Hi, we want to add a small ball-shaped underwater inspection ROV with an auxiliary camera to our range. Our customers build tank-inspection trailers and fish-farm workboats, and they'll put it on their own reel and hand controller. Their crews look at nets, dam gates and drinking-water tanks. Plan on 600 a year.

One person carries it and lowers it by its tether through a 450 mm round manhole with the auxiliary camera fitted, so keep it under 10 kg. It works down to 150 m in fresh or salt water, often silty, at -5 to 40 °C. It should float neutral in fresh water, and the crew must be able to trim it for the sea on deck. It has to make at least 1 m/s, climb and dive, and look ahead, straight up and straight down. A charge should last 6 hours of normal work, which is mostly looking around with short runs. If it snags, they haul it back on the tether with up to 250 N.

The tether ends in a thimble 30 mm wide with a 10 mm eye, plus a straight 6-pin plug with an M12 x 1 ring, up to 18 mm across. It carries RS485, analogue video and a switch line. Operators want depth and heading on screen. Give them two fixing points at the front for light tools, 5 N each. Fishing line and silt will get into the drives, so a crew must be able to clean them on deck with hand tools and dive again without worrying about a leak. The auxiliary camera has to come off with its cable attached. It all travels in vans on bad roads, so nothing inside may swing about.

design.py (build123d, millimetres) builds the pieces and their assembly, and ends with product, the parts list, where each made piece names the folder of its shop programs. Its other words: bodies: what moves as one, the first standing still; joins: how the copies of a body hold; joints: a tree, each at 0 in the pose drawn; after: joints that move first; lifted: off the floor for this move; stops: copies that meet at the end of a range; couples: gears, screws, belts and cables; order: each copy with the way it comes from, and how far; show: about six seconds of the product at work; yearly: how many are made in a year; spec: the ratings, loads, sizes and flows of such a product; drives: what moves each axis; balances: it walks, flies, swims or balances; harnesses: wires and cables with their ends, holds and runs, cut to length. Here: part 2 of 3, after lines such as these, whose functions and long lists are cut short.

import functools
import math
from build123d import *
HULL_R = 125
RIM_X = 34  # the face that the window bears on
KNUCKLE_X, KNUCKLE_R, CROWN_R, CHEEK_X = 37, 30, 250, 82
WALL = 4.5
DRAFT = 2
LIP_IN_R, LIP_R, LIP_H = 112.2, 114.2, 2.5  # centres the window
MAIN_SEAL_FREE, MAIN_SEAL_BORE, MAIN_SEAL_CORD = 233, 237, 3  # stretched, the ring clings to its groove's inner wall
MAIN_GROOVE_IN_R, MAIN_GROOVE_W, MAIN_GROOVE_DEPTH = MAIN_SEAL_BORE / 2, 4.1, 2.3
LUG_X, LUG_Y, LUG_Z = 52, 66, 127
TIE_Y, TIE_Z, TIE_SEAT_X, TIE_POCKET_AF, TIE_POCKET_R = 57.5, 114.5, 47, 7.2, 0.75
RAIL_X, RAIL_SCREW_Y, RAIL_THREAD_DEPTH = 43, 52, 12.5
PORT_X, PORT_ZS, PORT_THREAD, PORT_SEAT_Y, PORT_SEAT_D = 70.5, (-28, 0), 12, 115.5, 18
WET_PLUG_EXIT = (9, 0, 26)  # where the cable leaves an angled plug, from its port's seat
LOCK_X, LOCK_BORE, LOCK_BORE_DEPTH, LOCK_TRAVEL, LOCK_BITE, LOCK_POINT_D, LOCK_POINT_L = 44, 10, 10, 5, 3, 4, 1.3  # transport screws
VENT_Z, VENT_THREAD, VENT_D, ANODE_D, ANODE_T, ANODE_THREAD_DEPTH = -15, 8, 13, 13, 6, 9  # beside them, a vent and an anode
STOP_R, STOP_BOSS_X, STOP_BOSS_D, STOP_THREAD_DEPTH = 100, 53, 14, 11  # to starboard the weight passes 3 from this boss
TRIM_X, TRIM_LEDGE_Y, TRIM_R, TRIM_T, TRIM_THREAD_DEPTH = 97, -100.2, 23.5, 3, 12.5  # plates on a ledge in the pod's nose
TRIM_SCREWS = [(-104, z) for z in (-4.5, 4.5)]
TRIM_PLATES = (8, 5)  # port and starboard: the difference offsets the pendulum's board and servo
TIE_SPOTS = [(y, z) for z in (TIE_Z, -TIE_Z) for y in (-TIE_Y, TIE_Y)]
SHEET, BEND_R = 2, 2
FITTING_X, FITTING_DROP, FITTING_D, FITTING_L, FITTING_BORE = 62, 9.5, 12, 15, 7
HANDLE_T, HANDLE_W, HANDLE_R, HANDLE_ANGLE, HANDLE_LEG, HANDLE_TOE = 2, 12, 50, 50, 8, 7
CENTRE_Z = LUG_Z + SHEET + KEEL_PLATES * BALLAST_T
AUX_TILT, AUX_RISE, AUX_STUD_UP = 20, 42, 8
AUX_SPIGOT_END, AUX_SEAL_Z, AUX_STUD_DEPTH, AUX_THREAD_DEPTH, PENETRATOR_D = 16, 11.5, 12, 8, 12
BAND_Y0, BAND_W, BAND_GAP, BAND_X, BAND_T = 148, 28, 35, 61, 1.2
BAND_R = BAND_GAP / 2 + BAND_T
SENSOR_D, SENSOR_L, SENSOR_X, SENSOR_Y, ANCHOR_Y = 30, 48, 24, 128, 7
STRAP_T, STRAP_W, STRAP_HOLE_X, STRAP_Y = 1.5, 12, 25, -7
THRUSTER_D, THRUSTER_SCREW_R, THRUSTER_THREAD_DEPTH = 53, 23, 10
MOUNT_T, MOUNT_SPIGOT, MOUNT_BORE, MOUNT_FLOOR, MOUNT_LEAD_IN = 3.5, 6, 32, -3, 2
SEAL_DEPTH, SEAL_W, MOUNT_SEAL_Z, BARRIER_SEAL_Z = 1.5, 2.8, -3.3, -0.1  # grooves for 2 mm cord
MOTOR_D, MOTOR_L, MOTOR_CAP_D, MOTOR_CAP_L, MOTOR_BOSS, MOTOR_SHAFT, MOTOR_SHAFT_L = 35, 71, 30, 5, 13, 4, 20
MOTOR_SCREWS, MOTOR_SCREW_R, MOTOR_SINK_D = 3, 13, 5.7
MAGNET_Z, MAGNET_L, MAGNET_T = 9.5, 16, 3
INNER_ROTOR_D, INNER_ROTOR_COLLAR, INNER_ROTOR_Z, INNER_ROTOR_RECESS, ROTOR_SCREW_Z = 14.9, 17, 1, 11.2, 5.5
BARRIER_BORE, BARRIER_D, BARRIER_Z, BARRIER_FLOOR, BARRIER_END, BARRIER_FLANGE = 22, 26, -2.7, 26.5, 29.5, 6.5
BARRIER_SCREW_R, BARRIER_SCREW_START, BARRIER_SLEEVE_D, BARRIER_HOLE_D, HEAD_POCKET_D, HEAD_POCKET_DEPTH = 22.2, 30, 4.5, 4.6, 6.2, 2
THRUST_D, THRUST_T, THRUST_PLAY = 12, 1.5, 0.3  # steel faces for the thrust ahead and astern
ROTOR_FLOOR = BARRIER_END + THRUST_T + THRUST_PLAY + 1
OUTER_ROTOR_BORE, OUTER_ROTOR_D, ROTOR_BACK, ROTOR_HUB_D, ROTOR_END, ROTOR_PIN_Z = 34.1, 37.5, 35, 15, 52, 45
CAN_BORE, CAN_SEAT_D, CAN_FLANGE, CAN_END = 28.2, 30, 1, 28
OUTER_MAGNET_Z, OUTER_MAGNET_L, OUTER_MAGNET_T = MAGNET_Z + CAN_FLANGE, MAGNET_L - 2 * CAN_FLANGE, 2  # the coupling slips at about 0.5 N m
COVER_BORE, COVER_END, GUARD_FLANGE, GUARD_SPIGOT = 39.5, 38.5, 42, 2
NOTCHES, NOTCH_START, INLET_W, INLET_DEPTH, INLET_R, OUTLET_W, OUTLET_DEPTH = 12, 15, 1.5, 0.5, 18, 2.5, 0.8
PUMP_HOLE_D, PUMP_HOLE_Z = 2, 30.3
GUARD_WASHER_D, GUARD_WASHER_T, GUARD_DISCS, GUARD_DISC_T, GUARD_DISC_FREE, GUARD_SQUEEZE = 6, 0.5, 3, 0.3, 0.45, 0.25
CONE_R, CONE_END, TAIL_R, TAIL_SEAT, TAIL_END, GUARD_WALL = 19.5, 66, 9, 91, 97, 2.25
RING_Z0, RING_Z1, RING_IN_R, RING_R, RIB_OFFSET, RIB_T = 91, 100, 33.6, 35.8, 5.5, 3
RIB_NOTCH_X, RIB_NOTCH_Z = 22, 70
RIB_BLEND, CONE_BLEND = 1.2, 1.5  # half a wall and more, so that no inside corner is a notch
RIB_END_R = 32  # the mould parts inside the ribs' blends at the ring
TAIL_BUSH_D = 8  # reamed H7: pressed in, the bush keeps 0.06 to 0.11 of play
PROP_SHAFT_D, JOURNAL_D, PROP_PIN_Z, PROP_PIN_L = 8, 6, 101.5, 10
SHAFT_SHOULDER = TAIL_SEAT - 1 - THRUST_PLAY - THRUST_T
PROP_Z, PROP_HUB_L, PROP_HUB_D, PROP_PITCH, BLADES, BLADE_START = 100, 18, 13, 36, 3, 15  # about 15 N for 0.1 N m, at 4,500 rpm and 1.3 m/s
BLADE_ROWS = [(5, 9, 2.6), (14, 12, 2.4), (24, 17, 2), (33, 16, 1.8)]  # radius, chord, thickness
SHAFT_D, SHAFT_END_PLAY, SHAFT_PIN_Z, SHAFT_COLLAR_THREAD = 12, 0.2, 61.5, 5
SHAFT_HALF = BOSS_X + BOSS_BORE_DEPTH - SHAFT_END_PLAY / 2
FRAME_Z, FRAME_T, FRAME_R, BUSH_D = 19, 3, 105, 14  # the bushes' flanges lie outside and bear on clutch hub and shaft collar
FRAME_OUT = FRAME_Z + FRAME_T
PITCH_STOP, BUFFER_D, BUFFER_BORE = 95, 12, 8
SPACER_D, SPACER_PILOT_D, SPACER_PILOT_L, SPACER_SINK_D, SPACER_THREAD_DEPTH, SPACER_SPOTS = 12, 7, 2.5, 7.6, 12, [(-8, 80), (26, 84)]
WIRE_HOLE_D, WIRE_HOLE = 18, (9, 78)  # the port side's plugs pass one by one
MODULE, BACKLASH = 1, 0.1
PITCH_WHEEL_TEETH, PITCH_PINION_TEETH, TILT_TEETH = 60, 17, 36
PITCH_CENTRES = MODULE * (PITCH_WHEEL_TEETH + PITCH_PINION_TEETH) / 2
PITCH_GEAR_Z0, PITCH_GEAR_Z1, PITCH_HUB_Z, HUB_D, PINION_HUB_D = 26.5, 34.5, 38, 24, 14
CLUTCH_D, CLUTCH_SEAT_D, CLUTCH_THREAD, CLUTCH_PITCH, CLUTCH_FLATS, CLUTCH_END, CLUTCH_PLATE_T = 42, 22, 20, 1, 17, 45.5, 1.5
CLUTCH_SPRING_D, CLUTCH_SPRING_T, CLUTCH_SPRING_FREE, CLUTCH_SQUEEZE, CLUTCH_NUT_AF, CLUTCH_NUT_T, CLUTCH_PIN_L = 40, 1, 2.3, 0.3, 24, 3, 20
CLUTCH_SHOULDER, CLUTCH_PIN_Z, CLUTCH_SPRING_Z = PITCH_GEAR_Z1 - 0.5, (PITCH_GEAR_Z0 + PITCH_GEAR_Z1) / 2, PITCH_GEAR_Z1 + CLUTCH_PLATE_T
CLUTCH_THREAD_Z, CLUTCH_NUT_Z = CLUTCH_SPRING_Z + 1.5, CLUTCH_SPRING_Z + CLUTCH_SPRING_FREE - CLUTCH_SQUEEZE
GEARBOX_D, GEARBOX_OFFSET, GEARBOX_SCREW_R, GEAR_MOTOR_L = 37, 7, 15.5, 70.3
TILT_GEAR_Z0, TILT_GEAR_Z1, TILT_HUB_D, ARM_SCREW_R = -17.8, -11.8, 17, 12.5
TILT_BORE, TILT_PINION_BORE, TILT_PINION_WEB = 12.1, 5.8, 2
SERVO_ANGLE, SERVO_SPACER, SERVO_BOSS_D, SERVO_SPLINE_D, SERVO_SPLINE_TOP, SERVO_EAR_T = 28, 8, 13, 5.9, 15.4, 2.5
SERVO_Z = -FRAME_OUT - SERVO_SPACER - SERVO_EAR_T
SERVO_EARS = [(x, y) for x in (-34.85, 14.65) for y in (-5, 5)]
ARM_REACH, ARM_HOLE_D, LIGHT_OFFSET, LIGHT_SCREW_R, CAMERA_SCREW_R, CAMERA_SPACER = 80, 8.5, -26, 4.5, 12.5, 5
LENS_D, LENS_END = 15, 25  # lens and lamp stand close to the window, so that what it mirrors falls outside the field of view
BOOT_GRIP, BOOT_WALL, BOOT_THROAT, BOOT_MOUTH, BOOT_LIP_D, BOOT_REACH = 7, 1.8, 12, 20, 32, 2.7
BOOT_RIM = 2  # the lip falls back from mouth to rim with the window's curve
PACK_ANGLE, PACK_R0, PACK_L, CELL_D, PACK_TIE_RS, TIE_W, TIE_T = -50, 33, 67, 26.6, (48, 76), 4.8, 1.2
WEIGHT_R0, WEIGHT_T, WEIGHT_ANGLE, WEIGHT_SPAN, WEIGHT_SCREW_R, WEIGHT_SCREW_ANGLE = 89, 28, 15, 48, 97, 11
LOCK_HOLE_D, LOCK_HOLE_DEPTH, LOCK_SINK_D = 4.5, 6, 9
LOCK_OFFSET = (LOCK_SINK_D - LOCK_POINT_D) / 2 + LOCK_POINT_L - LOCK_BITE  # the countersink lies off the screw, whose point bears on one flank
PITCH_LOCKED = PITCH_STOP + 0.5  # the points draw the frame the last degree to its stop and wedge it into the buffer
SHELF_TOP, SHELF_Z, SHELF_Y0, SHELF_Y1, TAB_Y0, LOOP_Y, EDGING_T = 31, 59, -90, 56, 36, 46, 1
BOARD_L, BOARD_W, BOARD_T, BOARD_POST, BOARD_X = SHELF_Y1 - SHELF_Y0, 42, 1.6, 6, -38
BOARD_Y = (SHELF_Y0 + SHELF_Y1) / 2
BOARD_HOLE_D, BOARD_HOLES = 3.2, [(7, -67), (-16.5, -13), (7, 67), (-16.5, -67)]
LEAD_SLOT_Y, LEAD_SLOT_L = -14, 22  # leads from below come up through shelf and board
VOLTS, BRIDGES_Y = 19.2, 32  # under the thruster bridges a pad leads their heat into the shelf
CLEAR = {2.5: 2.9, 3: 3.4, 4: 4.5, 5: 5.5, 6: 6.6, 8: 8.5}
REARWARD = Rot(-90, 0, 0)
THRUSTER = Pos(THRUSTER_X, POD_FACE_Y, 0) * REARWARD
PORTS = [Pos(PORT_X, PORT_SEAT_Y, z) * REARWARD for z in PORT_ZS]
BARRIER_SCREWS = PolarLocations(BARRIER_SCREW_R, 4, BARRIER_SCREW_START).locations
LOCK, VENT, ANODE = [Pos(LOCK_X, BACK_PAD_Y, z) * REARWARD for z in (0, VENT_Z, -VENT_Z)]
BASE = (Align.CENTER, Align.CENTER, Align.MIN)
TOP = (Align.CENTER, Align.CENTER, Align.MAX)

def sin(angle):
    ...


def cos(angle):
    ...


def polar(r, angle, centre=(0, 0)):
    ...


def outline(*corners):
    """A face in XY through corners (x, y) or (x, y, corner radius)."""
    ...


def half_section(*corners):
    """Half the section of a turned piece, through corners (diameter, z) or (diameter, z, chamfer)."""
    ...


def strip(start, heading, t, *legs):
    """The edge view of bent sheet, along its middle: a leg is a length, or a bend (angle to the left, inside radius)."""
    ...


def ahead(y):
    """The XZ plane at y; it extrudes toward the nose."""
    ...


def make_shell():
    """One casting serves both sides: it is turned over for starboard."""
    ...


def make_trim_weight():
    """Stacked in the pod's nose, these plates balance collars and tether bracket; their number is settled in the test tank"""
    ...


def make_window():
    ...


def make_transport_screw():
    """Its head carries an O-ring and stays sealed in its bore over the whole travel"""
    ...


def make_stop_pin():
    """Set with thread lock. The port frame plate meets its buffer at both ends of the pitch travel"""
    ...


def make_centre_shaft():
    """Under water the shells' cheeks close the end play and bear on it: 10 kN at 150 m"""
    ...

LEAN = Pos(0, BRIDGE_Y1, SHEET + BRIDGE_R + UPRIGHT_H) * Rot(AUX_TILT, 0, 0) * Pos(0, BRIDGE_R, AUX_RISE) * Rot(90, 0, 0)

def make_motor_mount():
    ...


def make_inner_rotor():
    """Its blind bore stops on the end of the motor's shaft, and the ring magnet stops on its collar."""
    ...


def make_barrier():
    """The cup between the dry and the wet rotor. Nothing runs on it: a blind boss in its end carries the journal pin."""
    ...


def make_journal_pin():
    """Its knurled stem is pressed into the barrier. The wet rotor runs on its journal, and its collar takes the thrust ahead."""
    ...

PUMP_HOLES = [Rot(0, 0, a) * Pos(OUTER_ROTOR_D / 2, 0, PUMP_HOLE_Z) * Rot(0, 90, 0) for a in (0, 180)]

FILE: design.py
def make_outer_rotor():
    """The ring magnet lies against a shoulder. If the bush wears out, the rotor meets the cover before its can meets the barrier."""
    shoulder = OUTER_MAGNET_Z + OUTER_MAGNET_L
    with BuildPart() as rotor:
        revolve(half_section((OUTER_ROTOR_BORE, OUTER_MAGNET_Z, 0.3), (OUTER_ROTOR_D, OUTER_MAGNET_Z), (OUTER_ROTOR_D, ROTOR_BACK, 1),
                             (ROTOR_HUB_D, ROTOR_BACK, 1), (ROTOR_HUB_D, ROTOR_END, 0.5), (PROP_SHAFT_D, ROTOR_END, 0.4), (PROP_SHAFT_D, ROTOR_FLOOR),
                             (CAN_SEAT_D, ROTOR_FLOOR), (CAN_SEAT_D, shoulder, 0.4), (OUTER_ROTOR_BORE, shoulder)), Axis.Z)
        with Locations(Pos(0, 0, ROTOR_PIN_Z) * REARWARD):
            Hole(1.5)
        with Locations(*PUMP_HOLES):  # they draw water past the bush and fling silt out, whichever way the rotor turns
            Hole(PUMP_HOLE_D / 2, OUTER_ROTOR_D / 4)
    return rotor.part


def make_magnet_can():
    """It covers the magnet's bore and front. Solvent-cemented to the rotor at flange and tip, it shuts the magnet in, bedded in epoxy"""
    d = CAN_SEAT_D - 0.1
    with BuildPart() as can:
        revolve(half_section((CAN_BORE, MAGNET_Z, 0.4), (OUTER_ROTOR_D, MAGNET_Z), (OUTER_ROTOR_D, OUTER_MAGNET_Z), (d, OUTER_MAGNET_Z),
                             (d, CAN_END, 0.3), (CAN_BORE, CAN_END)), Axis.Z)
    return can.part


def make_propeller_shaft():
    body, journal, nut = PROP_SHAFT_D - 0.02, JOURNAL_D - 0.04, PROP_Z + PROP_HUB_L
    with BuildPart() as shaft:
        revolve(half_section((0, ROTOR_PIN_Z - 6), (body, ROTOR_PIN_Z - 6, 0.5), (body, SHAFT_SHOULDER), (journal, SHAFT_SHOULDER), (journal, nut - 2.5, 0.6),
                             (3.8, nut - 2.5), (3.8, nut - 1), (5, nut - 1), (5, nut + 7, 0.6), (0, nut + 7)), Axis.Z)
        for z, d in ((ROTOR_PIN_Z, 3), (PROP_PIN_Z, 2)):
            with Locations(Pos(0, 0, z) * REARWARD):
                Hole(d / 2)
    return shaft.part


def make_coupling_cover():
    with BuildPart() as cover:
        revolve(half_section((COVER_BORE, BARRIER_FLANGE, 0.4), (THRUSTER_D, BARRIER_FLANGE), (THRUSTER_D, COVER_END, 0.3), (COVER_BORE, COVER_END, 0.4)), Axis.Z)
        with PolarLocations(THRUSTER_SCREW_R, 4):
            Hole(CLEAR[3] / 2)
        with BuildSketch(Plane.XY.offset(BARRIER_FLANGE)):  # room for the heads of the barrier's screws
            with Locations(*BARRIER_SCREWS), Locations((-HEAD_POCKET_D / 2, 0)):
                SlotCenterToCenter(HEAD_POCKET_D, HEAD_POCKET_D)
        extrude(amount=HEAD_POCKET_DEPTH, mode=Mode.SUBTRACT)
        with Locations((0, 0, COVER_END)), PolarLocations(THRUSTER_SCREW_R, NOTCHES, NOTCH_START):
            Box(THRUSTER_D - COVER_BORE, OUTLET_W, OUTLET_DEPTH, align=TOP, mode=Mode.SUBTRACT)
    return cover.part


GUARD_Z = COVER_END - GUARD_SPIGOT
GUARD_INSIDE = [(COVER_BORE - 5, GUARD_Z), (2 * CONE_R - 5.5, GUARD_FLANGE), (2 * (TAIL_R - GUARD_WALL), CONE_END), (THRUST_D + 0.8, TAIL_SEAT)]
GUARD_EDGE = [(THRUSTER_D, GUARD_FLANGE), (2 * RIB_END_R, RING_Z0)]


def make_propeller_guard(seat_d=TAIL_BUSH_D):
    """Tail cone, bearing tube with a shoulder that takes the thrust astern, two pairs of ribs and the ring that sits in the collar."""
    tail = [(2 * TAIL_R, CONE_END), (2 * TAIL_R - 0.4, RIB_NOTCH_Z + 2), (2 * TAIL_R - 1.6, TAIL_END), (0, TAIL_END)]
    root, tip, rib_top = RIB_T / 2, RIB_T / 2 - 0.55, TAIL_END - 1
    with BuildPart() as ribs:
        for y in (-RIB_OFFSET, RIB_OFFSET):
            extrude(Plane.YZ * outline((y - root, GUARD_FLANGE), (y + root, GUARD_FLANGE), (y + tip, rib_top), (y - tip, rib_top)), RING_R, both=True)
    with BuildPart() as ring:
        add(ribs.part)
        revolve(half_section((0, RING_Z0), (2 * RING_IN_R + 2, RING_Z0), (2 * RING_IN_R + 2, RING_Z1), (0, RING_Z1)), Axis.Z, mode=Mode.INTERSECT)
        revolve(half_section((2 * RING_IN_R, RING_Z0), (2 * RING_R, RING_Z0), (2 * RING_R - 0.4, RING_Z1), (2 * RING_IN_R + 1, RING_Z1)), Axis.Z)
        fillet(ring.edges(Select.NEW), RIB_BLEND)
    with BuildPart() as guard:
        revolve(half_section((0, GUARD_Z), (2 * RING_R, GUARD_Z), (2 * RING_R, GUARD_FLANGE), (2 * CONE_R, GUARD_FLANGE), *tail), Axis.Z)
        fillet(guard.edges().filter_by(GeomType.CIRCLE).sort_by_distance((CONE_R, 0, GUARD_FLANGE))[0], CONE_BLEND)
        add(ribs.part)
        Cylinder(RING_IN_R, RING_Z0, align=BASE, mode=Mode.INTERSECT)
        flanks = [face for face in guard.faces().filter_by(GeomType.PLANE) if abs(face.normal_at().Y) > 0.9]
        fillet([e for face in flanks for e in face.edges() if e.center().Z < RING_Z0 - 1 and abs(e.center().X) < RIB_END_R], RIB_BLEND)
        revolve(half_section((0, GUARD_Z), (COVER_BORE - 0.4, GUARD_Z), (COVER_BORE - 0.2, COVER_END), (THRUSTER_D - 0.2, COVER_END), *GUARD_EDGE,
                             (0, RING_Z1)), Axis.Z, mode=Mode.INTERSECT)
        add(ring.part)
        notch = outline((-RIB_NOTCH_X, RING_Z1), (6 - RIB_NOTCH_X, RIB_NOTCH_Z, 8), (RIB_NOTCH_X - 6, RIB_NOTCH_Z, 8), (RIB_NOTCH_X, RING_Z1))
        extrude(Plane.XZ * notch, 2 * RIB_OFFSET + RIB_T, both=True, mode=Mode.SUBTRACT)
        revolve(half_section((0, CONE_END), *tail), Axis.Z)
        revolve(half_section((0, GUARD_Z), *GUARD_INSIDE, (seat_d, TAIL_SEAT), (seat_d, TAIL_END), (0, TAIL_END)), Axis.Z, mode=Mode.SUBTRACT)
        with Locations((0, 0, TAIL_SEAT)):
            Cone(TAIL_BUSH_D / 2 + 0.3, 0, TAIL_BUSH_D / 2 + 0.3, align=BASE, mode=Mode.SUBTRACT)
        with Locations((0, 0, COVER_END)), PolarLocations(COVER_BORE / 2, NOTCHES, NOTCH_START):  # water and air reach the cover's notches
            Box(4 * GUARD_WALL, OUTLET_W, GUARD_SPIGOT, align=TOP, mode=Mode.SUBTRACT)
        with PolarLocations(THRUSTER_SCREW_R, 4):
            Cylinder(CLEAR[3] / 2, GUARD_FLANGE, align=BASE, mode=Mode.SUBTRACT)
            with Locations((0, 0, GUARD_FLANGE)):  # flat seats for the washers
                Cylinder(GUARD_WASHER_D / 2 + 0.1, RIB_BLEND, align=BASE, mode=Mode.SUBTRACT)
    return guard.part


def blade_corners(r, chord, t):
    """A blade's section at radius r, as the corners of its front side and of its rear side."""
    angle = min(math.degrees(math.atan(PROP_PITCH / (2 * math.pi * r))), 45)
    middle = PROP_Z + PROP_HUB_L / 2 + 1
    stations = ((-0.5, 0.5), (-0.2, 1), (0.2, 1), (0.5, 0.5))  # place along the chord, share of the thickness
    return [[Vector(r, s * chord * cos(angle), middle + s * chord * sin(angle) + way * share * t / 2 / cos(angle)) for s, share in stations] for way in (-1, 1)]


def blade_section(front, rear):
    return Wire([Edge.make_bezier(*front), Edge.make_line(front[-1], rear[-1]), Edge.make_bezier(*rear[::-1]), Edge.make_line(rear[0], front[0])])


def propeller_hub():
    return make_round((0, PROP_Z), (PROP_HUB_D + 0.3, PROP_Z), (PROP_HUB_D, PROP_Z + 14), (PROP_HUB_D - 1, PROP_Z + PROP_HUB_L), (0, PROP_Z + PROP_HUB_L))


def drive_slot():
    with BuildPart() as slot:
        with Locations((0, 0, PROP_Z)):
            Box(2.3, PROP_PIN_L + 0.6, PROP_PIN_Z + 1 - PROP_Z, align=BASE)
    return slot.part


def make_port_propeller():
    blade = Solid.make_loft([blade_section(*blade_corners(*row)) for row in BLADE_ROWS])
    with BuildPart() as propeller:
        with PolarLocations(0, BLADES, BLADE_START):
            add(blade)
        add(propeller_hub())
        add(drive_slot(), mode=Mode.SUBTRACT)
        Hole(JOURNAL_D / 2, PROP_Z + PROP_HUB_L)
    return propeller.part


def make_starboard_propeller():
    with BuildPart() as propeller:
        mirror(make_port_propeller(), Plane.XZ)
    return propeller.part


# ---------------------------------------------------------------- pendulum and camera arm

GEARBOX_SCREWS = [polar(GEARBOX_SCREW_R, a, (0, PITCH_CENTRES + GEARBOX_OFFSET)) for a in (-30, 30, 150, 210)]
SERVO = Pos(*polar(MODULE * TILT_TEETH, SERVO_ANGLE)) * Rot(0, 0, -90)
PACK = Rot(0, 0, PACK_ANGLE)
WEIGHT_SCREWS = [polar(WEIGHT_SCREW_R, a) for a in (-WEIGHT_SCREW_ANGLE, WEIGHT_SCREW_ANGLE)]
LOCK_ANGLE = WEIGHT_ANGLE + PITCH_LOCKED - 90 + math.degrees(LOCK_OFFSET / FRAME_R)  # from the weight's middle to the transport screw's countersink
LOCK_HOLES = [Rot(0, 0, a) * Pos(FRAME_R, 0, LOCK_X - FRAME_OUT - WEIGHT_T / 2) * Rot(0, 90, 0) for a in (-LOCK_ANGLE, LOCK_ANGLE)]


def teeth(count):
    """An involute spur gear of 20 degrees, with a tooth on +x."""
    pitch = MODULE * count / 2
    base, tip, root = pitch * cos(20), pitch + MODULE, pitch - 1.25 * MODULE

    def roll(r):
        angle = math.acos(min(base / r, 1))
        return math.degrees(math.tan(angle) - angle)

    half = 90 / count - math.degrees(BACKLASH / 2 / pitch) + roll(pitch)
    flank = [(r, half - roll(r)) for r in (root + (tip - root) * k / 4 for k in range(5))]
    edges = []
    for k in range(count):
        at = 360 * k / count
        rise, fall = [polar(r, at - a) for r, a in flank], [polar(r, at + a) for r, a in flank[::-1]]
        edges += [Edge.make_spline([Vector(p) for p in rise]), Edge.make_line(rise[-1], fall[0]), Edge.make_spline([Vector(p) for p in fall]),
                  Edge.make_line(fall[-1], polar(root, at + 360 / count - flank[0][1]))]
    return Face(Wire(edges))


def frame_holes():
    """What both frame plates have: the seats of bush and spacers, wire and screw holes, tie slots and a window behind the pack."""
    with BuildSketch() as holes:
        Circle(BUSH_D / 2)
        with Locations(WIRE_HOLE):
            Circle(WIRE_HOLE_D / 2)
        with Locations(*SPACER_SPOTS):
            Circle(SPACER_PILOT_D / 2)
        with Locations(Rot(0, 0, WEIGHT_ANGLE)), Locations(*WEIGHT_SCREWS):
            Circle(CLEAR[5] / 2)
        with Locations(PACK):
            with Locations(*[(r, 0) for r in PACK_TIE_RS]), GridLocations(0, 3 * CELL_D + TIE_T, 1, 2):
                SlotOverall(TIE_W + 3, 3)
            with Locations((sum(PACK_TIE_RS) / 2, 0)):
                RectangleRounded(14, 64, 5)
    return holes.sketch


def pilot_lead_ins(face):
    """The countersinks that lead the spacers' pilots into a frame plate."""
    return [Pos(spot) * face * Pos(0, 0, FRAME_Z) * Solid.make_cone(SPACER_SINK_D / 2, 0, SPACER_SINK_D / 2) for spot in SPACER_SPOTS]


def shelf_bend(y0, y1, way):
    """The flange that is bent outward from a frame plate's top edge."""
    edge = strip((2 * FRAME_T - SHELF_TOP, way * (FRAME_Z + FRAME_T / 2)), 180, FRAME_T, (-way * 90, FRAME_T), SHELF_Z - FRAME_OUT - FRAME_T)
    with BuildPart() as shelf:
        extrude(ahead(y1) * edge, y1 - y0)
        with BuildSketch(Plane.YZ):  # the hull's cable loop is tied here
            with Locations((LOOP_Y, way * (SHELF_Z - 6))):
                SlotOverall(8, 3)
        extrude(amount=-SHELF_TOP, mode=Mode.SUBTRACT)
    return shelf.part


def make_port_frame_plate():
    top, stop = 2 * FRAME_T - SHELF_TOP, 180 - PITCH_STOP

    def stop_face(r, way):
        return polar(BUFFER_D / 2, way * (stop - 90), polar(r, way * stop))

    with BuildPart() as plate:
        with BuildSketch(Plane.XY.offset(FRAME_Z)):
            add(outline(stop_face(110, -1), (*stop_face(88, -1), 5), (-16, -14, 10), (-16, TAB_Y0, 2), (top, TAB_Y0), (top, SHELF_Y1), (-19, SHELF_Y1, 2),
                        (-14, 88, 6), (*stop_face(91, 1), 2), stop_face(110, 1), (110, 110), (110, -110)))
            Circle(FRAME_R, mode=Mode.INTERSECT)
            add(frame_holes(), mode=Mode.SUBTRACT)
            with Locations((0, PITCH_CENTRES)):
                Circle(6.1, mode=Mode.SUBTRACT)
            with Locations(*GEARBOX_SCREWS):
                Circle(CLEAR[3] / 2, mode=Mode.SUBTRACT)
            with Locations((48, 32)):
                RectangleRounded(40, 56, 12, mode=Mode.SUBTRACT)
        extrude(amount=FRAME_T)
        add(pilot_lead_ins(FACES[0]), mode=Mode.SUBTRACT)
        add(shelf_bend(TAB_Y0, SHELF_Y1, 1))
    return plate.part


def make_starboard_frame_plate():
    top = 2 * FRAME_T - SHELF_TOP
    with BuildPart() as plate:
        with BuildSketch(Plane.XY.offset(-FRAME_OUT)):
            add(outline((top, SHELF_Y0), (top, SHELF_Y1), (top + 1, SHELF_Y1), (-14, 70, 6), (-14, 88, 6), (34, 96, 10), (93, 48, 15), (104, -4, 15), (92, -38, 6),
                        (16, -94, 4), (-9, -65, 3), (-17, -65, 3), (-17, SHELF_Y0, 2)))
            add(frame_holes(), mode=Mode.SUBTRACT)
            with Locations((0, PITCH_CENTRES + GEARBOX_OFFSET)):
                Circle(GEARBOX_D / 2 - 0.5, mode=Mode.SUBTRACT)
            with Locations(SERVO):
                Circle(SERVO_BOSS_D / 2 + 0.1, mode=Mode.SUBTRACT)  # pilots the servo, and so sets the gears' centres
                with Locations((-6, 0)):
                    SlotOverall(16, 10.6, mode=Mode.SUBTRACT)
                with Locations(*SERVO_EARS):
                    Circle(1.5, mode=Mode.SUBTRACT)
            with Locations((60, 28)):
                RectangleRounded(20, 50, 9, mode=Mode.SUBTRACT)
        extrude(amount=FRAME_T)
        add(pilot_lead_ins(FACES[1]), mode=Mode.SUBTRACT)
        add(shelf_bend(SHELF_Y0, SHELF_Y1, -1))
        with BuildSketch(Plane.YZ.offset(-SHELF_TOP)):
            with Locations((LEAD_SLOT_Y, 8 - SHELF_Z)):
                SlotOverall(LEAD_SLOT_L, 10)
        extrude(amount=FRAME_T, mode=Mode.SUBTRACT)
        with Locations(Plane.YZ.offset(-SHELF_TOP)), Locations(*[(BOARD_Y + y, BOARD_X + x) for x, y in BOARD_HOLES]):
            Hole(1.5, FRAME_T)
    return plate.part


def make_frame_spacer():
    """Its pilots dowel the two frame plates to each other."""
    pilot, end = SPACER_PILOT_D - 0.02, FRAME_Z + SPACER_PILOT_L
    half = [(SPACER_D, FRAME_Z, 0.3), (pilot, FRAME_Z), (pilot, end, 0.3), (0, end)]
    with BuildPart() as spacer:
        revolve(half_section(*[(c[0], -c[1], *c[2:]) for c in half[::-1]], *half), Axis.Z)
        with Locations((0, 0, -FRAME_Z), (0, 0, FRAME_Z)):
            Hole(2.5, SPACER_THREAD_DEPTH)
    return spacer.part


def weight_body(z0, z1):
    """The weight as cast, with draft both ways from its middle."""
    with BuildPart() as body:
        with BuildSketch() as sector:
            Circle(FRAME_R)
            Circle(WEIGHT_R0, mode=Mode.SUBTRACT)
            Polygon((0, 0), *[polar(2 * FRAME_R, way * WEIGHT_SPAN / 2) for way in (-1, 1)], align=None, mode=Mode.INTERSECT)
            fillet(sector.vertices(), 4)
        extrude(amount=z1, taper=DRAFT)
        extrude(-sector.face(), -z0, taper=DRAFT)
    return body.part


def make_pendulum_weight():
    with BuildPart() as weight:
        add(weight_body(-WEIGHT_T / 2, WEIGHT_T / 2))
        with Locations((0, 0, -WEIGHT_T / 2)), Locations(*WEIGHT_SCREWS):
            Hole(2.5, SPACER_THREAD_DEPTH)
        with Locations(*LOCK_HOLES):
            CounterSinkHole(LOCK_HOLE_D / 2, LOCK_SINK_D / 2, LOCK_HOLE_DEPTH, 90)
    return weight.part


def make_clutch_hub():
    """It is pinned to the centre shaft. The wheel covers the pin, and two flats drive the clutch plate"""
    z0, seat, relief = FRAME_OUT + 1.2, CLUTCH_SEAT_D - 0.1, CLUTCH_THREAD - 1.5
    with BuildPart() as hub:
        revolve(half_section((SHAFT_D, z0, 0.3), (CLUTCH_D, z0, 0.4), (CLUTCH_D, PITCH_GEAR_Z0, 0.3), (seat, PITCH_GEAR_Z0), (seat, CLUTCH_SHOULDER, 0.3),
                             (CLUTCH_THREAD, CLUTCH_SHOULDER), (CLUTCH_THREAD, CLUTCH_SPRING_Z), (relief, CLUTCH_SPRING_Z), (relief, CLUTCH_THREAD_Z),
                             (CLUTCH_THREAD, CLUTCH_THREAD_Z), (CLUTCH_THREAD, CLUTCH_END, 0.7), (SHAFT_D, CLUTCH_END, 0.3)), Axis.Z)
        with Locations((0, 0, CLUTCH_SHOULDER)), PolarLocations(CLUTCH_FLATS, 2):
            Box(CLUTCH_FLATS, CLUTCH_THREAD, CLUTCH_END, align=BASE, mode=Mode.SUBTRACT)
        with Locations(Pos(0, 0, CLUTCH_PIN_Z) * REARWARD):
            Hole(2)
    return hub.part


def make_clutch_plate():
    with BuildPart() as plate:
        with BuildSketch():
            Circle(CLUTCH_D / 2)
        extrude(amount=CLUTCH_PLATE_T)
        with BuildSketch():
            Circle(CLUTCH_THREAD / 2 + 0.15)
            Rectangle(CLUTCH_FLATS + 0.25, CLUTCH_D, mode=Mode.INTERSECT)
        extrude(amount=CLUTCH_PLATE_T, mode=Mode.SUBTRACT)
    return plate.part


def make_pitch_wheel():
    with BuildPart() as wheel:
        extrude(Pos(0, 0, PITCH_GEAR_Z0) * teeth(PITCH_WHEEL_TEETH), PITCH_GEAR_Z1 - PITCH_GEAR_Z0)
        Hole(CLUTCH_SEAT_D / 2)
        chamfer(wheel.edges(Select.LAST).filter_by(GeomType.CIRCLE), 0.4)
    return wheel.part


def make_pitch_pinion():
    """Steel like its shaft, so that damp in the hull finds no unlike metals in its bore"""
    with BuildPart() as pinion:
        z0, z1 = PITCH_GEAR_Z0 - 0.5, PITCH_GEAR_Z1 + 0.5
        extrude(Pos(0, 0, z0) * teeth(PITCH_PINION_TEETH), z1 - z0)
        revolve(half_section((0, z1), (PINION_HUB_D, z1), (PINION_HUB_D, PITCH_HUB_Z + 3.5, 0.4), (0, PITCH_HUB_Z + 3.5)), Axis.Z)
        Hole(3, SHAFT_HALF)
        with Locations(Pos(0, 0, PITCH_HUB_Z) * REARWARD):
            Cylinder(1.5, PINION_HUB_D, align=BASE, mode=Mode.SUBTRACT)
    return pinion.part


def make_shaft_collar():
    with BuildPart() as collar:
        revolve(half_section((SHAFT_D, -4.5, 0.4), (HUB_D, -4.5, 0.4), (HUB_D, 4.5, 0.4), (SHAFT_D, 4.5, 0.4)), Axis.Z)
        with Locations(REARWARD):
            Cylinder(SHAFT_COLLAR_THREAD / 2, HUB_D, align=BASE, mode=Mode.SUBTRACT)
    return collar.part


def make_tilt_wheel():
    """Its long hub runs on the centre shaft, between the ends of the frame's bushes."""
    with BuildPart() as wheel:
        extrude(Pos(0, 0, TILT_GEAR_Z0) * teeth(TILT_TEETH), TILT_GEAR_Z1 - TILT_GEAR_Z0)
        revolve(half_section((0, TILT_GEAR_Z1), (TILT_HUB_D, TILT_GEAR_Z1), (TILT_HUB_D, -TILT_GEAR_Z0, 0.5), (0, -TILT_GEAR_Z0)), Axis.Z)
        Hole(TILT_BORE / 2)
        chamfer(wheel.edges(Select.LAST).filter_by(GeomType.CIRCLE), 0.5)
        with PolarLocations(ARM_SCREW_R, 3, 60):
            Hole(1.5)
    return wheel.part


def make_tilt_pinion():
    """Pressed onto the servo's spline, which cuts into it, and held by the horn screw."""
    top = SERVO_Z + SERVO_SPLINE_TOP
    with BuildPart() as pinion:
        extrude(Pos(0, 0, TILT_GEAR_Z0 - 0.5) * teeth(TILT_TEETH), TILT_GEAR_Z1 - TILT_GEAR_Z0 - 0.5)
        with Locations((0, 0, top)):
            Cylinder(6, 3.4, align=TOP)
            Cylinder(TILT_PINION_BORE / 2, 3.4, align=TOP, mode=Mode.SUBTRACT)
            Hole(CLEAR[3] / 2)
        with Locations((0, 0, top + TILT_PINION_WEB)):
            Cylinder(3.25, 5, align=BASE, mode=Mode.SUBTRACT)
    return pinion.part


ARM_FACE = Pos(ARM_REACH, 0, 0) * Rot(0, 90, 0) * Rot(0, 0, 90)

def make_camera_arm():
    heel, knee = ARM_REACH - SHEET - BEND_R, TILT_GEAR_Z1 + SHEET + BEND_R
    y0, y1 = LIGHT_OFFSET - 9, CAMERA_SCREW_R + 4.5
    with BuildPart() as arm:
        with BuildSketch(Plane.XY.offset(TILT_GEAR_Z1)):
            add(outline((0, -9), (heel - 16, -9, 5), (heel - 5, y0, 2), (heel, y0), (heel, y1), (heel - 7, y1, 3), (heel - 16, 9, 5), (0, 9)))
            Circle(ARM_SCREW_R + 4)
            Circle(TILT_HUB_D / 2 + 0.2, mode=Mode.SUBTRACT)
            with PolarLocations(ARM_SCREW_R, 3, 60):
                Circle(CLEAR[3] / 2, mode=Mode.SUBTRACT)
        extrude(amount=SHEET)
        extrude(ahead(y1) * strip((heel, TILT_GEAR_Z1 + SHEET / 2), 0, SHEET, (90, BEND_R), 9 - knee), y1 - y0)
        fillet(arm.edges().filter_by(Axis.X).group_by(Axis.Z)[-1], 4)
        with Locations(ARM_FACE):
            Hole(ARM_HOLE_D / 2, SHEET)  # for the camera's plug
            with Locations((LIGHT_OFFSET, 0)), PolarLocations(LIGHT_SCREW_R, 2):
                Hole(CLEAR[3] / 2, SHEET)
            with PolarLocations(CAMERA_SCREW_R, 2):
                Hole(CLEAR[2.5] / 2, SHEET)
    return arm.part


def make_lens_boot():
    """Stretched onto the lens, it keeps out the floodlight that the window mirrors. Its soft lip runs 1.4 from the window,
    which closes in at depth"""
    bore = LENS_D - 1
    sleeve = bore + 2 * BOOT_WALL
    with BuildPart() as boot:
        revolve(half_section((bore, -BOOT_GRIP, 0.5), (sleeve, -BOOT_GRIP), (sleeve + 0.3, -1), (BOOT_LIP_D, BOOT_RIM - 1), (BOOT_LIP_D, BOOT_RIM),
                             (BOOT_MOUTH, BOOT_REACH), (BOOT_THROAT, 1), (BOOT_THROAT, 0), (bore, 0)), Axis.Z)
    return boot.part


def make_control_board():
    with BuildPart() as board:
        with BuildSketch():
            RectangleRounded(BOARD_W, BOARD_L, 2)
            with Locations((-BOARD_W / 2, LEAD_SLOT_Y - BOARD_Y)):
                RectangleRounded(25, LEAD_SLOT_L, 3, mode=Mode.SUBTRACT)
            with Locations(*BOARD_HOLES):
                Circle(BOARD_HOLE_D / 2, mode=Mode.SUBTRACT)
        extrude(amount=BOARD_T)
    return board.part


# ---------------------------------------------------------------- bought parts

def make_round(*corners):
    with BuildPart() as part:
        revolve(half_section(*corners), Axis.Z)
    return part.part


def make_screw(d, length, head):
    """ISO 4762 cap, ISO 7380 button, ISO 10642 countersunk or ISO 4026 set screw."""
    across = {"cap": 1.5 * d + 1, "button": 1.9 * d, "countersunk": 2.24 * d, "set": d}[head]
    top = {"cap": d, "button": 0.55 * d}.get(head, 0)
    rim = {"countersunk": [(d, -0.62 * d), (across, 0)], "set": [(d, 0)]}.get(head, [(d, 0), (across, 0), (across, top)])
    with BuildPart() as screw:
        revolve(half_section((0, -length), (d, -length, 0.12 * d), *rim, (0, top)), Axis.Z)
        if top:
            fillet(screw.edges().filter_by(GeomType.CIRCLE).sort_by(Axis.Z)[-1], (0.1 if head == "cap" else 0.45) * d)
        with BuildSketch(Plane.XY.offset(top)):
            RegularPolygon({"cap": 0.4, "set": 0.25}.get(head, 0.32) * d, 6, major_radius=False)
        extrude(amount=-0.4 * d, mode=Mode.SUBTRACT)
    return screw.part


def make_nut(d, flats, height, collar=0):
    with BuildPart() as nut:
        with BuildSketch():
            RegularPolygon(flats / 2, 6, major_radius=False)
        extrude(amount=height)
        if collar:
            Cylinder(0.45 * flats, height + collar, align=BASE)
        Hole(d / 2)
    return nut.part


def make_pin(d, length):
    """ISO 8752 spring pin, as it sits in its hole."""
    with BuildPart() as pin:
        revolve(half_section((0.6 * d, 0), (d, 0, 0.1 * d), (d, length, 0.1 * d), (0.6 * d, length)), Axis.Z, 345)
    return pin.part


def make_sleeve(bore, d, length):
    return make_round((bore, 0), (d, 0), (d, length), (bore, length))


def make_bush(bore, length, flange):
    """Pressed in, its bore is E10."""
    return make_round((bore + 0.05, 1 - length), (bore + 2, 1 - length, 0.3), (bore + 2, 0), (flange, 0), (flange, 1), (bore + 0.05, 1, 0.3))


def make_grommet(hole, sheet):
    bore, lip, z0, z1 = hole - 2, hole + 3, -1.2, sheet + 1.2
    return make_round((bore, z0, 0.5), (lip, z0, 0.5), (lip, 0), (hole, 0), (hole, sheet), (lip, sheet), (lip, z1, 0.5), (bore, z1, 0.5))


def make_o_ring(bore, cord):
    with BuildPart() as ring:
        Torus((bore + cord) / 2, cord / 2)
    return ring.part


def make_magnet(bore, wall, length):
    d = bore + 2 * wall
    return make_round((bore, 0, 0.3), (d, 0, 0.3), (d, length, 0.3), (bore, length, 0.3))


def make_disc_springs(bore, d, t, height, count=1):
    """Discs in series, each at its free height: they reach into their nut or screw by what it squeezes them. The lowest stands on its outer edge."""
    with BuildPart() as springs:
        for k in range(count):
            low, high = (bore, d) if k % 2 else (d, bore)
            z0, z1, land = k * height, (k + 1) * height, (high - low) / 20
            revolve(half_section((low, z0), (low + land, z0), (high, z1 - t), (high, z1), (high - land, z1), (low, z0 + t)), Axis.Z)
    return springs.part


def make_thruster_motor():
    can, boss, bore = MOTOR_CAP_L - MOTOR_L, MOTOR_BOSS - 0.05, MOTOR_SHAFT + 0.05
    with BuildPart() as motor:
        revolve(half_section((0, -MOTOR_L), (MOTOR_CAP_D, -MOTOR_L, 1), (MOTOR_CAP_D, can), (MOTOR_D, can, 0.5), (MOTOR_D, 0, 0.5), (boss, 0),
                             (boss, 2, 0.3), (bore, 2), (bore, can), (0, can)), Axis.Z)
        with PolarLocations(MOTOR_SCREW_R, 2 * MOTOR_SCREWS):
            Hole(1.25, 6)
    return motor.part


def make_motor_shaft(d, z0, z1, flat):
    with BuildPart() as shaft:
        revolve(half_section((0, z0), (d - 0.02, z0), (d - 0.02, z1, 0.6), (0, z1)), Axis.Z)
        with Locations((0, d / 2, z1)):
            Box(d, 1, flat, align=TOP, mode=Mode.SUBTRACT)
    return shaft.part


def make_pitch_motor():
    with BuildPart() as motor:
        with Locations((0, GEARBOX_OFFSET)):
            add(make_round((0, 0), (GEARBOX_D, 0, 0.5), (GEARBOX_D, -26.5), (34.5, -26.5), (34.5, -57.3), (33, -57.3), (33, -GEAR_MOTOR_L, 1), (0, -GEAR_MOTOR_L)))
            with PolarLocations(GEARBOX_SCREW_R, 6, 30):
                Hole(1.5, 3.5)
        Cylinder(6, 6, align=BASE)
        Hole(3.03, 10)
    return motor.part


def make_servo():
    with BuildPart() as servo:
        with Locations((-10.1, 0, 10)):
            Box(40.4, 20, 36.7, align=TOP)
        with Locations((-10.1, 0, 0)):
            Box(54.5, 20, SERVO_EAR_T, align=BASE)
        with Locations(*SERVO_EARS):
            Hole(2.2)
        for x, d in ((0, SERVO_BOSS_D), (-8, 10)):
            with Locations((x, 0, 10)):
                Cylinder(d / 2, 1.6, align=BASE)
        with Locations((0, 0, 11.6)):
            Hole(SERVO_SPLINE_D / 2 + 0.05, 4)
    return servo.part


def make_servo_output():
    return make_round((0, 7.6), (SERVO_SPLINE_D, 7.6), (SERVO_SPLINE_D, SERVO_SPLINE_TOP, 0.3), (3, SERVO_SPLINE_TOP), (3, 10.4), (0, 10.4))


def make_battery_pack():
    """Three 26650 cells side by side in shrink sleeve."""
    with BuildPart() as pack:
        with BuildSketch(Plane.YZ):
            SlotOverall(3 * CELL_D, CELL_D)
        extrude(amount=PACK_L)
        fillet(pack.edges().filter_by(Plane.YZ), 2)
    return pack.part


def make_pack_tie():
    """It goes round the pack and through two slots of the frame plate."""
    with BuildPart() as tie:
        for grow, mode in ((TIE_T, Mode.ADD), (0, Mode.SUBTRACT)):
            y, low, high = 1.5 * CELL_D + grow, -CELL_D / 2 - FRAME_T - grow, CELL_D / 2 + grow
            extrude(Plane.YZ * outline((-y, low), (y, low), (y, high, high), (-y, high, high)), TIE_W / 2, both=True, mode=mode)
        with Locations((0, -1.5 * CELL_D - 3, -4)):
            Box(TIE_W + 2.5, 5, 7)
    return tie.part


def make_post(height, stud):
    """M3 hexagon standoff, male-female."""
    with BuildPart() as post:
        with BuildSketch():
            RegularPolygon(2.75, 6, major_radius=False)
        extrude(amount=height)
        Cylinder(1.5, stud, align=TOP)
        with Locations((0, 0, height)):
            Hole(1.5, height - 1)
    return post.part


def make_flanged_screw(d, length):
    """ISO 7380-2 button screw with collar."""
    with BuildPart() as screw:
        add(make_screw(d, length, "button"))
        Cylinder(1.15 * d, 0.14 * d, align=BASE)
    return screw.part


def make_camera_module():
    """The foot of its image lies toward +x, at a marked screw hole."""
    with BuildPart() as camera:
        revolve(half_section((0, -3), (8, -3), (8, 0), (31, 0), (31, BOARD_T), (18, BOARD_T), (18, 11), (12, 11), (12, 17), (LENS_D, 17),
                             (LENS_D, LENS_END, 0.5), (10, LENS_END), (9, LENS_END - 1), (0, LENS_END - 1)), Axis.Z)
        with PolarLocations(CAMERA_SCREW_R, 2):
            Hole(CLEAR[2.5] / 2)
    return camera.part


def make_floodlight():
    with BuildPart() as light:
        revolve(half_section((0, 0), (18, 0, 0.5), (18, 26, 0.5), (15, 26), (6, 20), (0, 20)), Axis.Z)
        with PolarLocations(LIGHT_SCREW_R, 2):
            Hole(1.5, 6)
    return light.part


def make_bulkhead(length, d):
    """A port: M12 x 1.5 stem, flange with a captive face seal, hexagon and nose."""
    with BuildPart() as port:
        revolve(half_section((0, -13), (PORT_THREAD, -13, 0.8), (PORT_THREAD, 0), (17, 0), (17, 2), (d, 2), (d, length, 1), (0, length)), Axis.Z)
        with BuildSketch(Plane.XY.offset(2)):
            RegularPolygon(7.3, 6, major_radius=False)
        extrude(amount=5)
    return port.part


def make_vent(height):
    """Relief valve or test plug: stem, flange with a captive face seal, and hexagon."""
    with BuildPart() as vent:
        revolve(half_section((0, -10), (VENT_THREAD, -10, 0.8), (VENT_THREAD, 0), (VENT_D, 0), (VENT_D, 2.5), (0, 2.5)), Axis.Z)
        with BuildSketch():
            RegularPolygon(5, 6, major_radius=False)
        extrude(amount=height)
    return vent.part


def make_port_cap():
    with BuildPart() as cap:
        revolve(half_section((PORT_THREAD, 9), (17, 9, 0.5), (17, 22, 1), (0, 22), (0, 18), (PORT_THREAD, 18)), Axis.Z)
        with Locations((0, 0, 11)), PolarLocations(8.7, 12):
            Cylinder(1, 12, align=BASE, mode=Mode.SUBTRACT)
    return cap.part


def make_wet_plug():
    """Its knurled ring screws onto a port's nose; the cable leaves along x."""
    with BuildPart() as plug:
        revolve(half_section((8, 7.5), (12, 7.5, 0.5), (12, 17, 0.5), (9.5, 17), (9.5, WET_PLUG_EXIT[2] + 5, 1.5), (0, WET_PLUG_EXIT[2] + 5), (0, 14), (8, 14)), Axis.Z)
        with Locations(Pos(WET_PLUG_EXIT) * Rot(0, 90, 0)):
            Cylinder(3, WET_PLUG_EXIT[0], align=TOP)
    return plug.part


def make_camera_penetrator():
    return make_round((0, -12), (6, -12), (6, -AUX_SPIGOT_END), (8, -AUX_SPIGOT_END, 0.6), (8, 0), (PENETRATOR_D, 0), (PENETRATOR_D, 13, 1.5), (0, 13))


def make_sensor():
    d = SENSOR_D
    return make_round((0, 0), (d, 0, 1.5), (d, SENSOR_L - 12), (d - 1, SENSOR_L - 11.5), (d, SENSOR_L - 11), (d, SENSOR_L, 2), (6, SENSOR_L), (6, SENSOR_L - 2), (0, SENSOR_L - 2))


def make_tie_mount(slot=4.5):
    """The bundle lies along x; the tie goes through along y."""
    with BuildPart() as mount:
        Box(slot + 5.5, 10, 1.2, align=BASE)
        Box(slot + 3.5, 4, 4, align=BASE)
        with Locations((0, 0, 1.2)):
            Box(slot, 10, 1.6, align=BASE, mode=Mode.SUBTRACT)
    return mount.part


def make_edging():
    """It sits on a shelf's edge, at z = 0."""
    with BuildPart() as edging:
        with Locations((0, 0, EDGING_T)):
            Box(FRAME_T + 2 * EDGING_T, SHELF_Y1 - TAB_Y0, 4 + EDGING_T, align=TOP)
        fillet(edging.edges().filter_by(Axis.Y).group_by(Axis.Z)[-1], EDGING_T)
        Box(FRAME_T, SHELF_Y1 - TAB_Y0, 4, align=TOP, mode=Mode.SUBTRACT)
    return edging.part


def make_slab(length, width, height):
    with BuildPart() as slab:
        Box(length, width, height, align=BASE)
    return slab.part


# ---------------------------------------------------------------- places

OVER = Rot(180, 0, 0)
HULL = Pos(0, 0, CENTRE_Z)
SIDES = [HULL, HULL * Rot(0, 180, 0)]
AXLE = HULL * Rot(0, 90, 0)
FACES = [Location(), OVER]  # port and starboard face of the pendulum
THRUSTERS = [side * THRUSTER for side in SIDES]
# Straight plugs reach the tether port under the bracket's band and the charge port over it; angled plugs sit in front of it.
TETHER_PORT, SENSOR_PORT, CHARGE_PORT, CAMERA_PORT = [side * port for side in SIDES for port in PORTS]
SENSOR_PLUG, CAMERA_PLUG = SENSOR_PORT * Rot(0, 0, 155), CAMERA_PORT * Rot(0, 0, 130)
LEDGES = [side * Plane.YZ.offset(TRIM_X).location for side in SIDES]
DECK = HULL * Pos(0, 0, LUG_Z + SHEET)
HANDLES = [DECK * Pos(x, 0, 0) for x in (RAIL_X, -RAIL_X)]
KEELS = [HULL * Pos(x, 0, -LUG_Z - SHEET) for x in (RAIL_X, -RAIL_X)]
FITTINGS = [HULL * Pos(x, -LUG_Y - BEND_R - SHEET, LUG_Z - FITTING_DROP) * Rot(90, 0, 90) for x in (FITTING_X, -FITTING_X)]
BRIDGE = DECK * Pos(0, 0, HANDLE_T)
AUX = BRIDGE * LEAN
AUX_PENETRATOR = AUX * Pos(0, -AUX_STUD_UP) * OVER
BAND = HULL * Pos(0, BAND_Y0 + BAND_W / 2, 0)
STRAP = BAND * Pos(SENSOR_X, STRAP_Y, BAND_R)
SENSOR = HULL * Pos(SENSOR_X, SENSOR_Y, BAND_R + SENSOR_D / 2) * REARWARD
STOP = HULL * Pos(STOP_BOSS_X, 0, STOP_R) * Rot(0, -90, 0)
PITCH_PINION = AXLE * Pos(0, PITCH_CENTRES) * Rot(0, 0, 90 / PITCH_PINION_TEETH)
TILT_PINION = AXLE * SERVO * Rot(0, 0, 2 * SERVO_ANGLE + 180 / TILT_TEETH)
COLLAR = AXLE * Pos(0, 0, -FRAME_OUT - 5.7) * Rot(0, 0, 180)
PACKS = [AXLE * PACK * face * Pos(0, 0, FRAME_OUT + CELL_D / 2) for face in FACES]
WEIGHTS = [AXLE * Rot(0, 0, WEIGHT_ANGLE) * face for face in FACES]
BOARD = HULL * Pos(BOARD_X, BOARD_Y, SHELF_TOP + BOARD_POST)
CAMERA = AXLE * ARM_FACE
TIE_MOUNTS = [HULL * Pos(x, y, z) * Rot(0, -math.copysign(90, x), 90) for x, y, z in ((CHEEK_X - WALL, 0, 24), (WALL - CHEEK_X, 0, 24), (FRAME_Z, 26, -22))]
PROBE = HULL * Rot(-8, 0, 0) * Pos(-RIM_X, 0, 0.08 - LIP_IN_R) * Rot(0, DRAFT, 0) * Pos(-12, 0)  # at the bottom, where water gathers
# Outside on the starboard shell's knuckle, with x along the auxiliary camera's cable
CABLE_MOUNT = HULL * Rot(-45, 0, 0) * Pos(-KNUCKLE_X, 0, HULL_R - KNUCKLE_R) * Rot(0, -16, 0) * Pos(0, 0, KNUCKLE_R) * Rot(0, 0, 105)


def up(z):
    return Pos(0, 0, z)


def around(count, r, z, start=0):
    return [Rot(0, 0, start + 360 * k / count) * Pos(r, 0, z) for k in range(count)]


if __name__ == "__main__":
    shell, main_seal, seal_35, seal_29 = make_shell(), make_o_ring(MAIN_SEAL_BORE, MAIN_SEAL_CORD), make_o_ring(35, 2), make_o_ring(29, 2)
    inner_magnet, outer_magnet = make_magnet(INNER_ROTOR_D + 0.1, MAGNET_T, MAGNET_L), make_magnet(CAN_SEAT_D, OUTER_MAGNET_T, OUTER_MAGNET_L)
    guard_spring = make_disc_springs(3.2, GUARD_WASHER_D, GUARD_DISC_T, GUARD_DISC_FREE, GUARD_DISCS)
    guard, trim_weight, m3x6, m5x12 = make_propeller_guard(), make_trim_weight(), make_screw(3, 6, "button"), make_screw(5, 12, "button")
    guard_seats = [at * seat for at in THRUSTERS for seat in around(4, THRUSTER_SCREW_R, GUARD_FLANGE)]
    assembly = Compound(children=[
        AXLE * make_port_frame_plate(),  # Port frame plate-1
        AXLE * make_starboard_frame_plate(),  # Starboard frame plate-1
        *[AXLE * face * up(FRAME_OUT) * make_bush(SHAFT_D, 5, 20) for face in FACES],  # Frame bush
        *[AXLE * Pos(WIRE_HOLE) * face * up(FRAME_Z) * make_grommet(WIRE_HOLE_D, FRAME_T) for face in FACES],  # Grommet
        *[AXLE * Pos(FRAME_T / 2 - SHELF_TOP, LOOP_Y) * face * up(SHELF_Z) * make_edging() for face in FACES],  # Edge grommet
        *[AXLE * Pos(spot) * make_frame_spacer() for spot in SPACER_SPOTS],  # Frame spacer
        *[AXLE * Pos(spot) * face * up(FRAME_OUT) * m5x12 for face in FACES for spot in SPACER_SPOTS],  # Frame screw, thread lock
        *[at * up(FRAME_OUT + WEIGHT_T / 2) * make_pendulum_weight() for at in WEIGHTS],  # Pendulum weight
        *[at * Pos(spot) * up(FRAME_Z) * OVER * m5x12 for at in WEIGHTS for spot in WEIGHT_SCREWS],  # Weight screw, thread lock
        *[at * Pos(PACK_R0, 0) * make_battery_pack() for at in PACKS],  # Battery pack
        *[at * Pos(r, 0) * make_pack_tie() for at in PACKS for r in PACK_TIE_RS],  # Pack tie
        AXLE * Pos(0, PITCH_CENTRES, FRAME_Z) * make_pitch_motor(),  # Pitch motor-1
        PITCH_PINION * up(FRAME_Z) * make_motor_shaft(6, -10, 21, 12),  # Pitch motor shaft-1
        *[AXLE * Pos(spot) * up(FRAME_OUT) * m3x6 for spot in GEARBOX_SCREWS],  # Gearbox screw, thread lock
        PITCH_PINION * make_pitch_pinion(),  # Pitch pinion-1
        PITCH_PINION * up(PITCH_HUB_Z) * REARWARD * up(6.5) * make_screw(3, 4, "set"),  # Pinion set screw, thread lock-1
        AXLE * SERVO * up(SERVO_Z) * make_servo(),  # Tilt servo-1
        TILT_PINION * up(SERVO_Z) * make_servo_output(),  # Tilt servo output-1
        *[AXLE * SERVO * Pos(ear) * up(-FRAME_OUT) * OVER * make_post(SERVO_SPACER, FRAME_T) for ear in SERVO_EARS],  # Servo spacer
        *[AXLE * SERVO * Pos(ear) * up(SERVO_Z) * OVER * make_flanged_screw(3, 8) for ear in SERVO_EARS],  # Servo screw
        TILT_PINION * make_tilt_pinion(),  # Tilt pinion-1
        TILT_PINION * up(SERVO_Z + SERVO_SPLINE_TOP + TILT_PINION_WEB) * m3x6,  # Horn screw, thread lock-1
        AXLE * make_tilt_wheel(),  # Tilt wheel-1
        AXLE * make_camera_arm(),  # Camera arm-1
        *[AXLE * at * make_screw(3, 8, "button") for at in around(3, ARM_SCREW_R, TILT_GEAR_Z1 + SHEET, 60)],  # Arm screw
        *[CAMERA * at * make_sleeve(2.7, 5, CAMERA_SPACER) for at in around(2, CAMERA_SCREW_R, 0)],  # Camera spacer
        CAMERA * up(CAMERA_SPACER) * make_camera_module(),  # Camera module-1
        CAMERA * up(CAMERA_SPACER + LENS_END) * make_lens_boot(),  # Lens boot-1
        *[CAMERA * at * make_screw(2.5, 12, "cap") for at in around(2, CAMERA_SCREW_R, CAMERA_SPACER + BOARD_T)],  # Camera screw
        *[CAMERA * at * OVER * make_nut(2.5, 5, 2) for at in around(2, CAMERA_SCREW_R, -SHEET)],  # Camera nut, thread lock
        CAMERA * Pos(LIGHT_OFFSET, 0) * make_floodlight(),  # Floodlight-1
        *[CAMERA * Pos(LIGHT_OFFSET, 0) * at * OVER * m3x6 for at in around(2, LIGHT_SCREW_R, -SHEET)],  # Floodlight screw, thread lock
        CAMERA * up(-SHEET) * make_grommet(ARM_HOLE_D, SHEET),  # Arm grommet-1
        *[BOARD * Pos(hole) * up(-BOARD_POST) * make_post(BOARD_POST, 4) for hole in BOARD_HOLES],  # Board post
        BOARD * Pos(-3, BRIDGES_Y, -BOARD_POST) * make_slab(32, 14, BOARD_POST + 0.5),  # Thermal pad-1
        BOARD * make_control_board(),  # Control board-1
        *[BOARD * Pos(hole) * up(BOARD_T) * m3x6 for hole in BOARD_HOLES],  # Board screw
        AXLE * make_centre_shaft(),  # Centre shaft-1
        AXLE * make_clutch_hub(),  # Clutch hub-1
        AXLE * up(CLUTCH_PIN_Z) * REARWARD * up(-CLUTCH_PIN_L / 2) * make_pin(4, CLUTCH_PIN_L),  # Shaft pin-1
        AXLE * make_pitch_wheel(),  # Pitch wheel-1
        AXLE * up(PITCH_GEAR_Z1) * make_clutch_plate(),  # Clutch plate-1
        AXLE * up(CLUTCH_SPRING_Z) * make_disc_springs(CLUTCH_THREAD + 0.4, CLUTCH_SPRING_D, CLUTCH_SPRING_T, CLUTCH_SPRING_FREE),  # Clutch disc spring-1
        *[AXLE * up(CLUTCH_NUT_Z + k * CLUTCH_NUT_T) * make_nut(CLUTCH_THREAD, CLUTCH_NUT_AF, CLUTCH_NUT_T) for k in range(2)],  # Clutch lock nut
        *[AXLE * face * up(SHAFT_PIN_Z) * REARWARD * up(-12) * make_round((0, 0), (4, 0, 0.4), (4, 24, 0.4), (0, 24)) for face in FACES],  # Key pin
        COLLAR * make_shaft_collar(),  # Shaft collar-1
        COLLAR * REARWARD * up(SHAFT_D / 2 + 5.98) * make_screw(SHAFT_COLLAR_THREAD, 6, "set"),  # Collar set screw, thread lock-1
        *[side * shell for side in SIDES],  # Shell
        *[at * up(-TRIM_T * (k + 1)) * trim_weight for at, count in zip(LEDGES, TRIM_PLATES) for k in range(count)],  # Trim weight
        *[LEDGES[0] * Pos(*spot, -TRIM_T * TRIM_PLATES[0]) * OVER * make_screw(4, 30, "cap") for spot in TRIM_SCREWS],  # Port trim screw, thread lock
        *[LEDGES[1] * Pos(*spot, -TRIM_T * TRIM_PLATES[1]) * OVER * make_screw(4, 25, "cap") for spot in TRIM_SCREWS],  # Starboard trim screw, thread lock
        AXLE * make_window(),  # Window-1
        *[AXLE * face * up(RIM_X + MAIN_GROOVE_DEPTH / 2) * main_seal for face in FACES],  # Window O-ring
        *[AXLE * Pos(-z, y, -TIE_SEAT_X) * OVER * make_screw(4, 100, "cap") for y, z in TIE_SPOTS],  # Tie screw
        *[AXLE * Pos(-z, y, TIE_SEAT_X) * make_nut(4, 7, 3.2, 1.8) for y, z in TIE_SPOTS],  # Tie nut
        STOP * make_stop_pin(),  # Stop pin-1
        STOP * up(STOP_BOSS_X - FRAME_OUT - 2) * make_sleeve(BUFFER_BORE - 0.3, BUFFER_D, 6.5),  # Stop buffer-1
        *[at * make_tie_mount() for at in TIE_MOUNTS],  # Tie mount
        CABLE_MOUNT * make_tie_mount(5.5),  # Cable mount-1
        PROBE * make_slab(12, 8, 2),  # Leak probe-1
        HULL * Pos(CHEEK_X - WALL, 0, -36) * Rot(0, -90, 0) * make_slab(14, 32, 4),  # Desiccant-1
        *[side * LOCK * make_transport_screw() for side in SIDES],  # Transport screw
        *[side * LOCK * up(-3.6) * make_o_ring(7.5, 1.5) for side in SIDES],  # Transport O-ring
        TETHER_PORT * make_bulkhead(18, PORT_THREAD),  # Tether port-1
        CHARGE_PORT * make_bulkhead(18, PORT_THREAD),  # Charge port-1
        *[port * make_port_cap() for port in (TETHER_PORT, CHARGE_PORT)],  # Port cap
        SENSOR_PORT * make_bulkhead(14, 8),  # Accessory port-1
        CAMERA_PORT * make_bulkhead(14, 8),  # Camera port-1
        SENSOR_PLUG * make_wet_plug(),  # Sensor plug-1
        CAMERA_PLUG * make_wet_plug(),  # Camera plug-1
        SIDES[0] * VENT * make_vent(10),  # Relief valve-1
        SIDES[1] * VENT * make_vent(6),  # Test plug-1
        *[side * ANODE * make_sleeve(CLEAR[4], ANODE_D, ANODE_T) for side in SIDES],  # Anode
        *[side * ANODE * up(ANODE_T) * make_screw(4, 12, "button") for side in SIDES],  # Anode screw
        *[at * make_motor_mount() for at in THRUSTERS],  # Motor mount
        *[at * up(MOUNT_SEAL_Z) * seal_35 for at in THRUSTERS],  # Mount O-ring
        *[at * up(-MOUNT_SPIGOT) * make_thruster_motor() for at in THRUSTERS],  # Thruster motor
        *[at * up(-MOUNT_SPIGOT) * make_motor_shaft(MOTOR_SHAFT, MOTOR_CAP_L - MOTOR_L, MOTOR_SHAFT_L, 12) for at in THRUSTERS],  # Thruster motor shaft
        *[at * spot * make_screw(2.5, 8, "countersunk") for at in THRUSTERS for spot in around(MOTOR_SCREWS, MOTOR_SCREW_R, MOUNT_FLOOR - 0.05)],  # Motor screw, thread lock
        *[at * make_inner_rotor() for at in THRUSTERS],  # Inner rotor
        *[at * up(MAGNET_Z) * inner_magnet for at in THRUSTERS],  # Inner magnet
        *[at * up(ROTOR_SCREW_Z) * REARWARD * up(MOTOR_SHAFT / 2 + 5.5) * make_screw(3, 6, "set") for at in THRUSTERS],  # Rotor set screw, thread lock
        *[at * make_barrier() for at in THRUSTERS],  # Barrier
        *[at * up(BARRIER_SEAL_Z) * seal_29 for at in THRUSTERS],  # Barrier O-ring
        *[at * spot * up(MOUNT_T) * make_sleeve(3.2, BARRIER_SLEEVE_D, BARRIER_FLANGE - MOUNT_T) for at in THRUSTERS for spot in BARRIER_SCREWS],  # Barrier sleeve
        *[at * spot * up(BARRIER_FLANGE) * make_screw(3, 14, "button") for at in THRUSTERS for spot in BARRIER_SCREWS],  # Barrier screw, thread lock
        *[at * make_journal_pin() for at in THRUSTERS],  # Journal pin
        *[at * make_outer_rotor() for at in THRUSTERS],  # Outer rotor
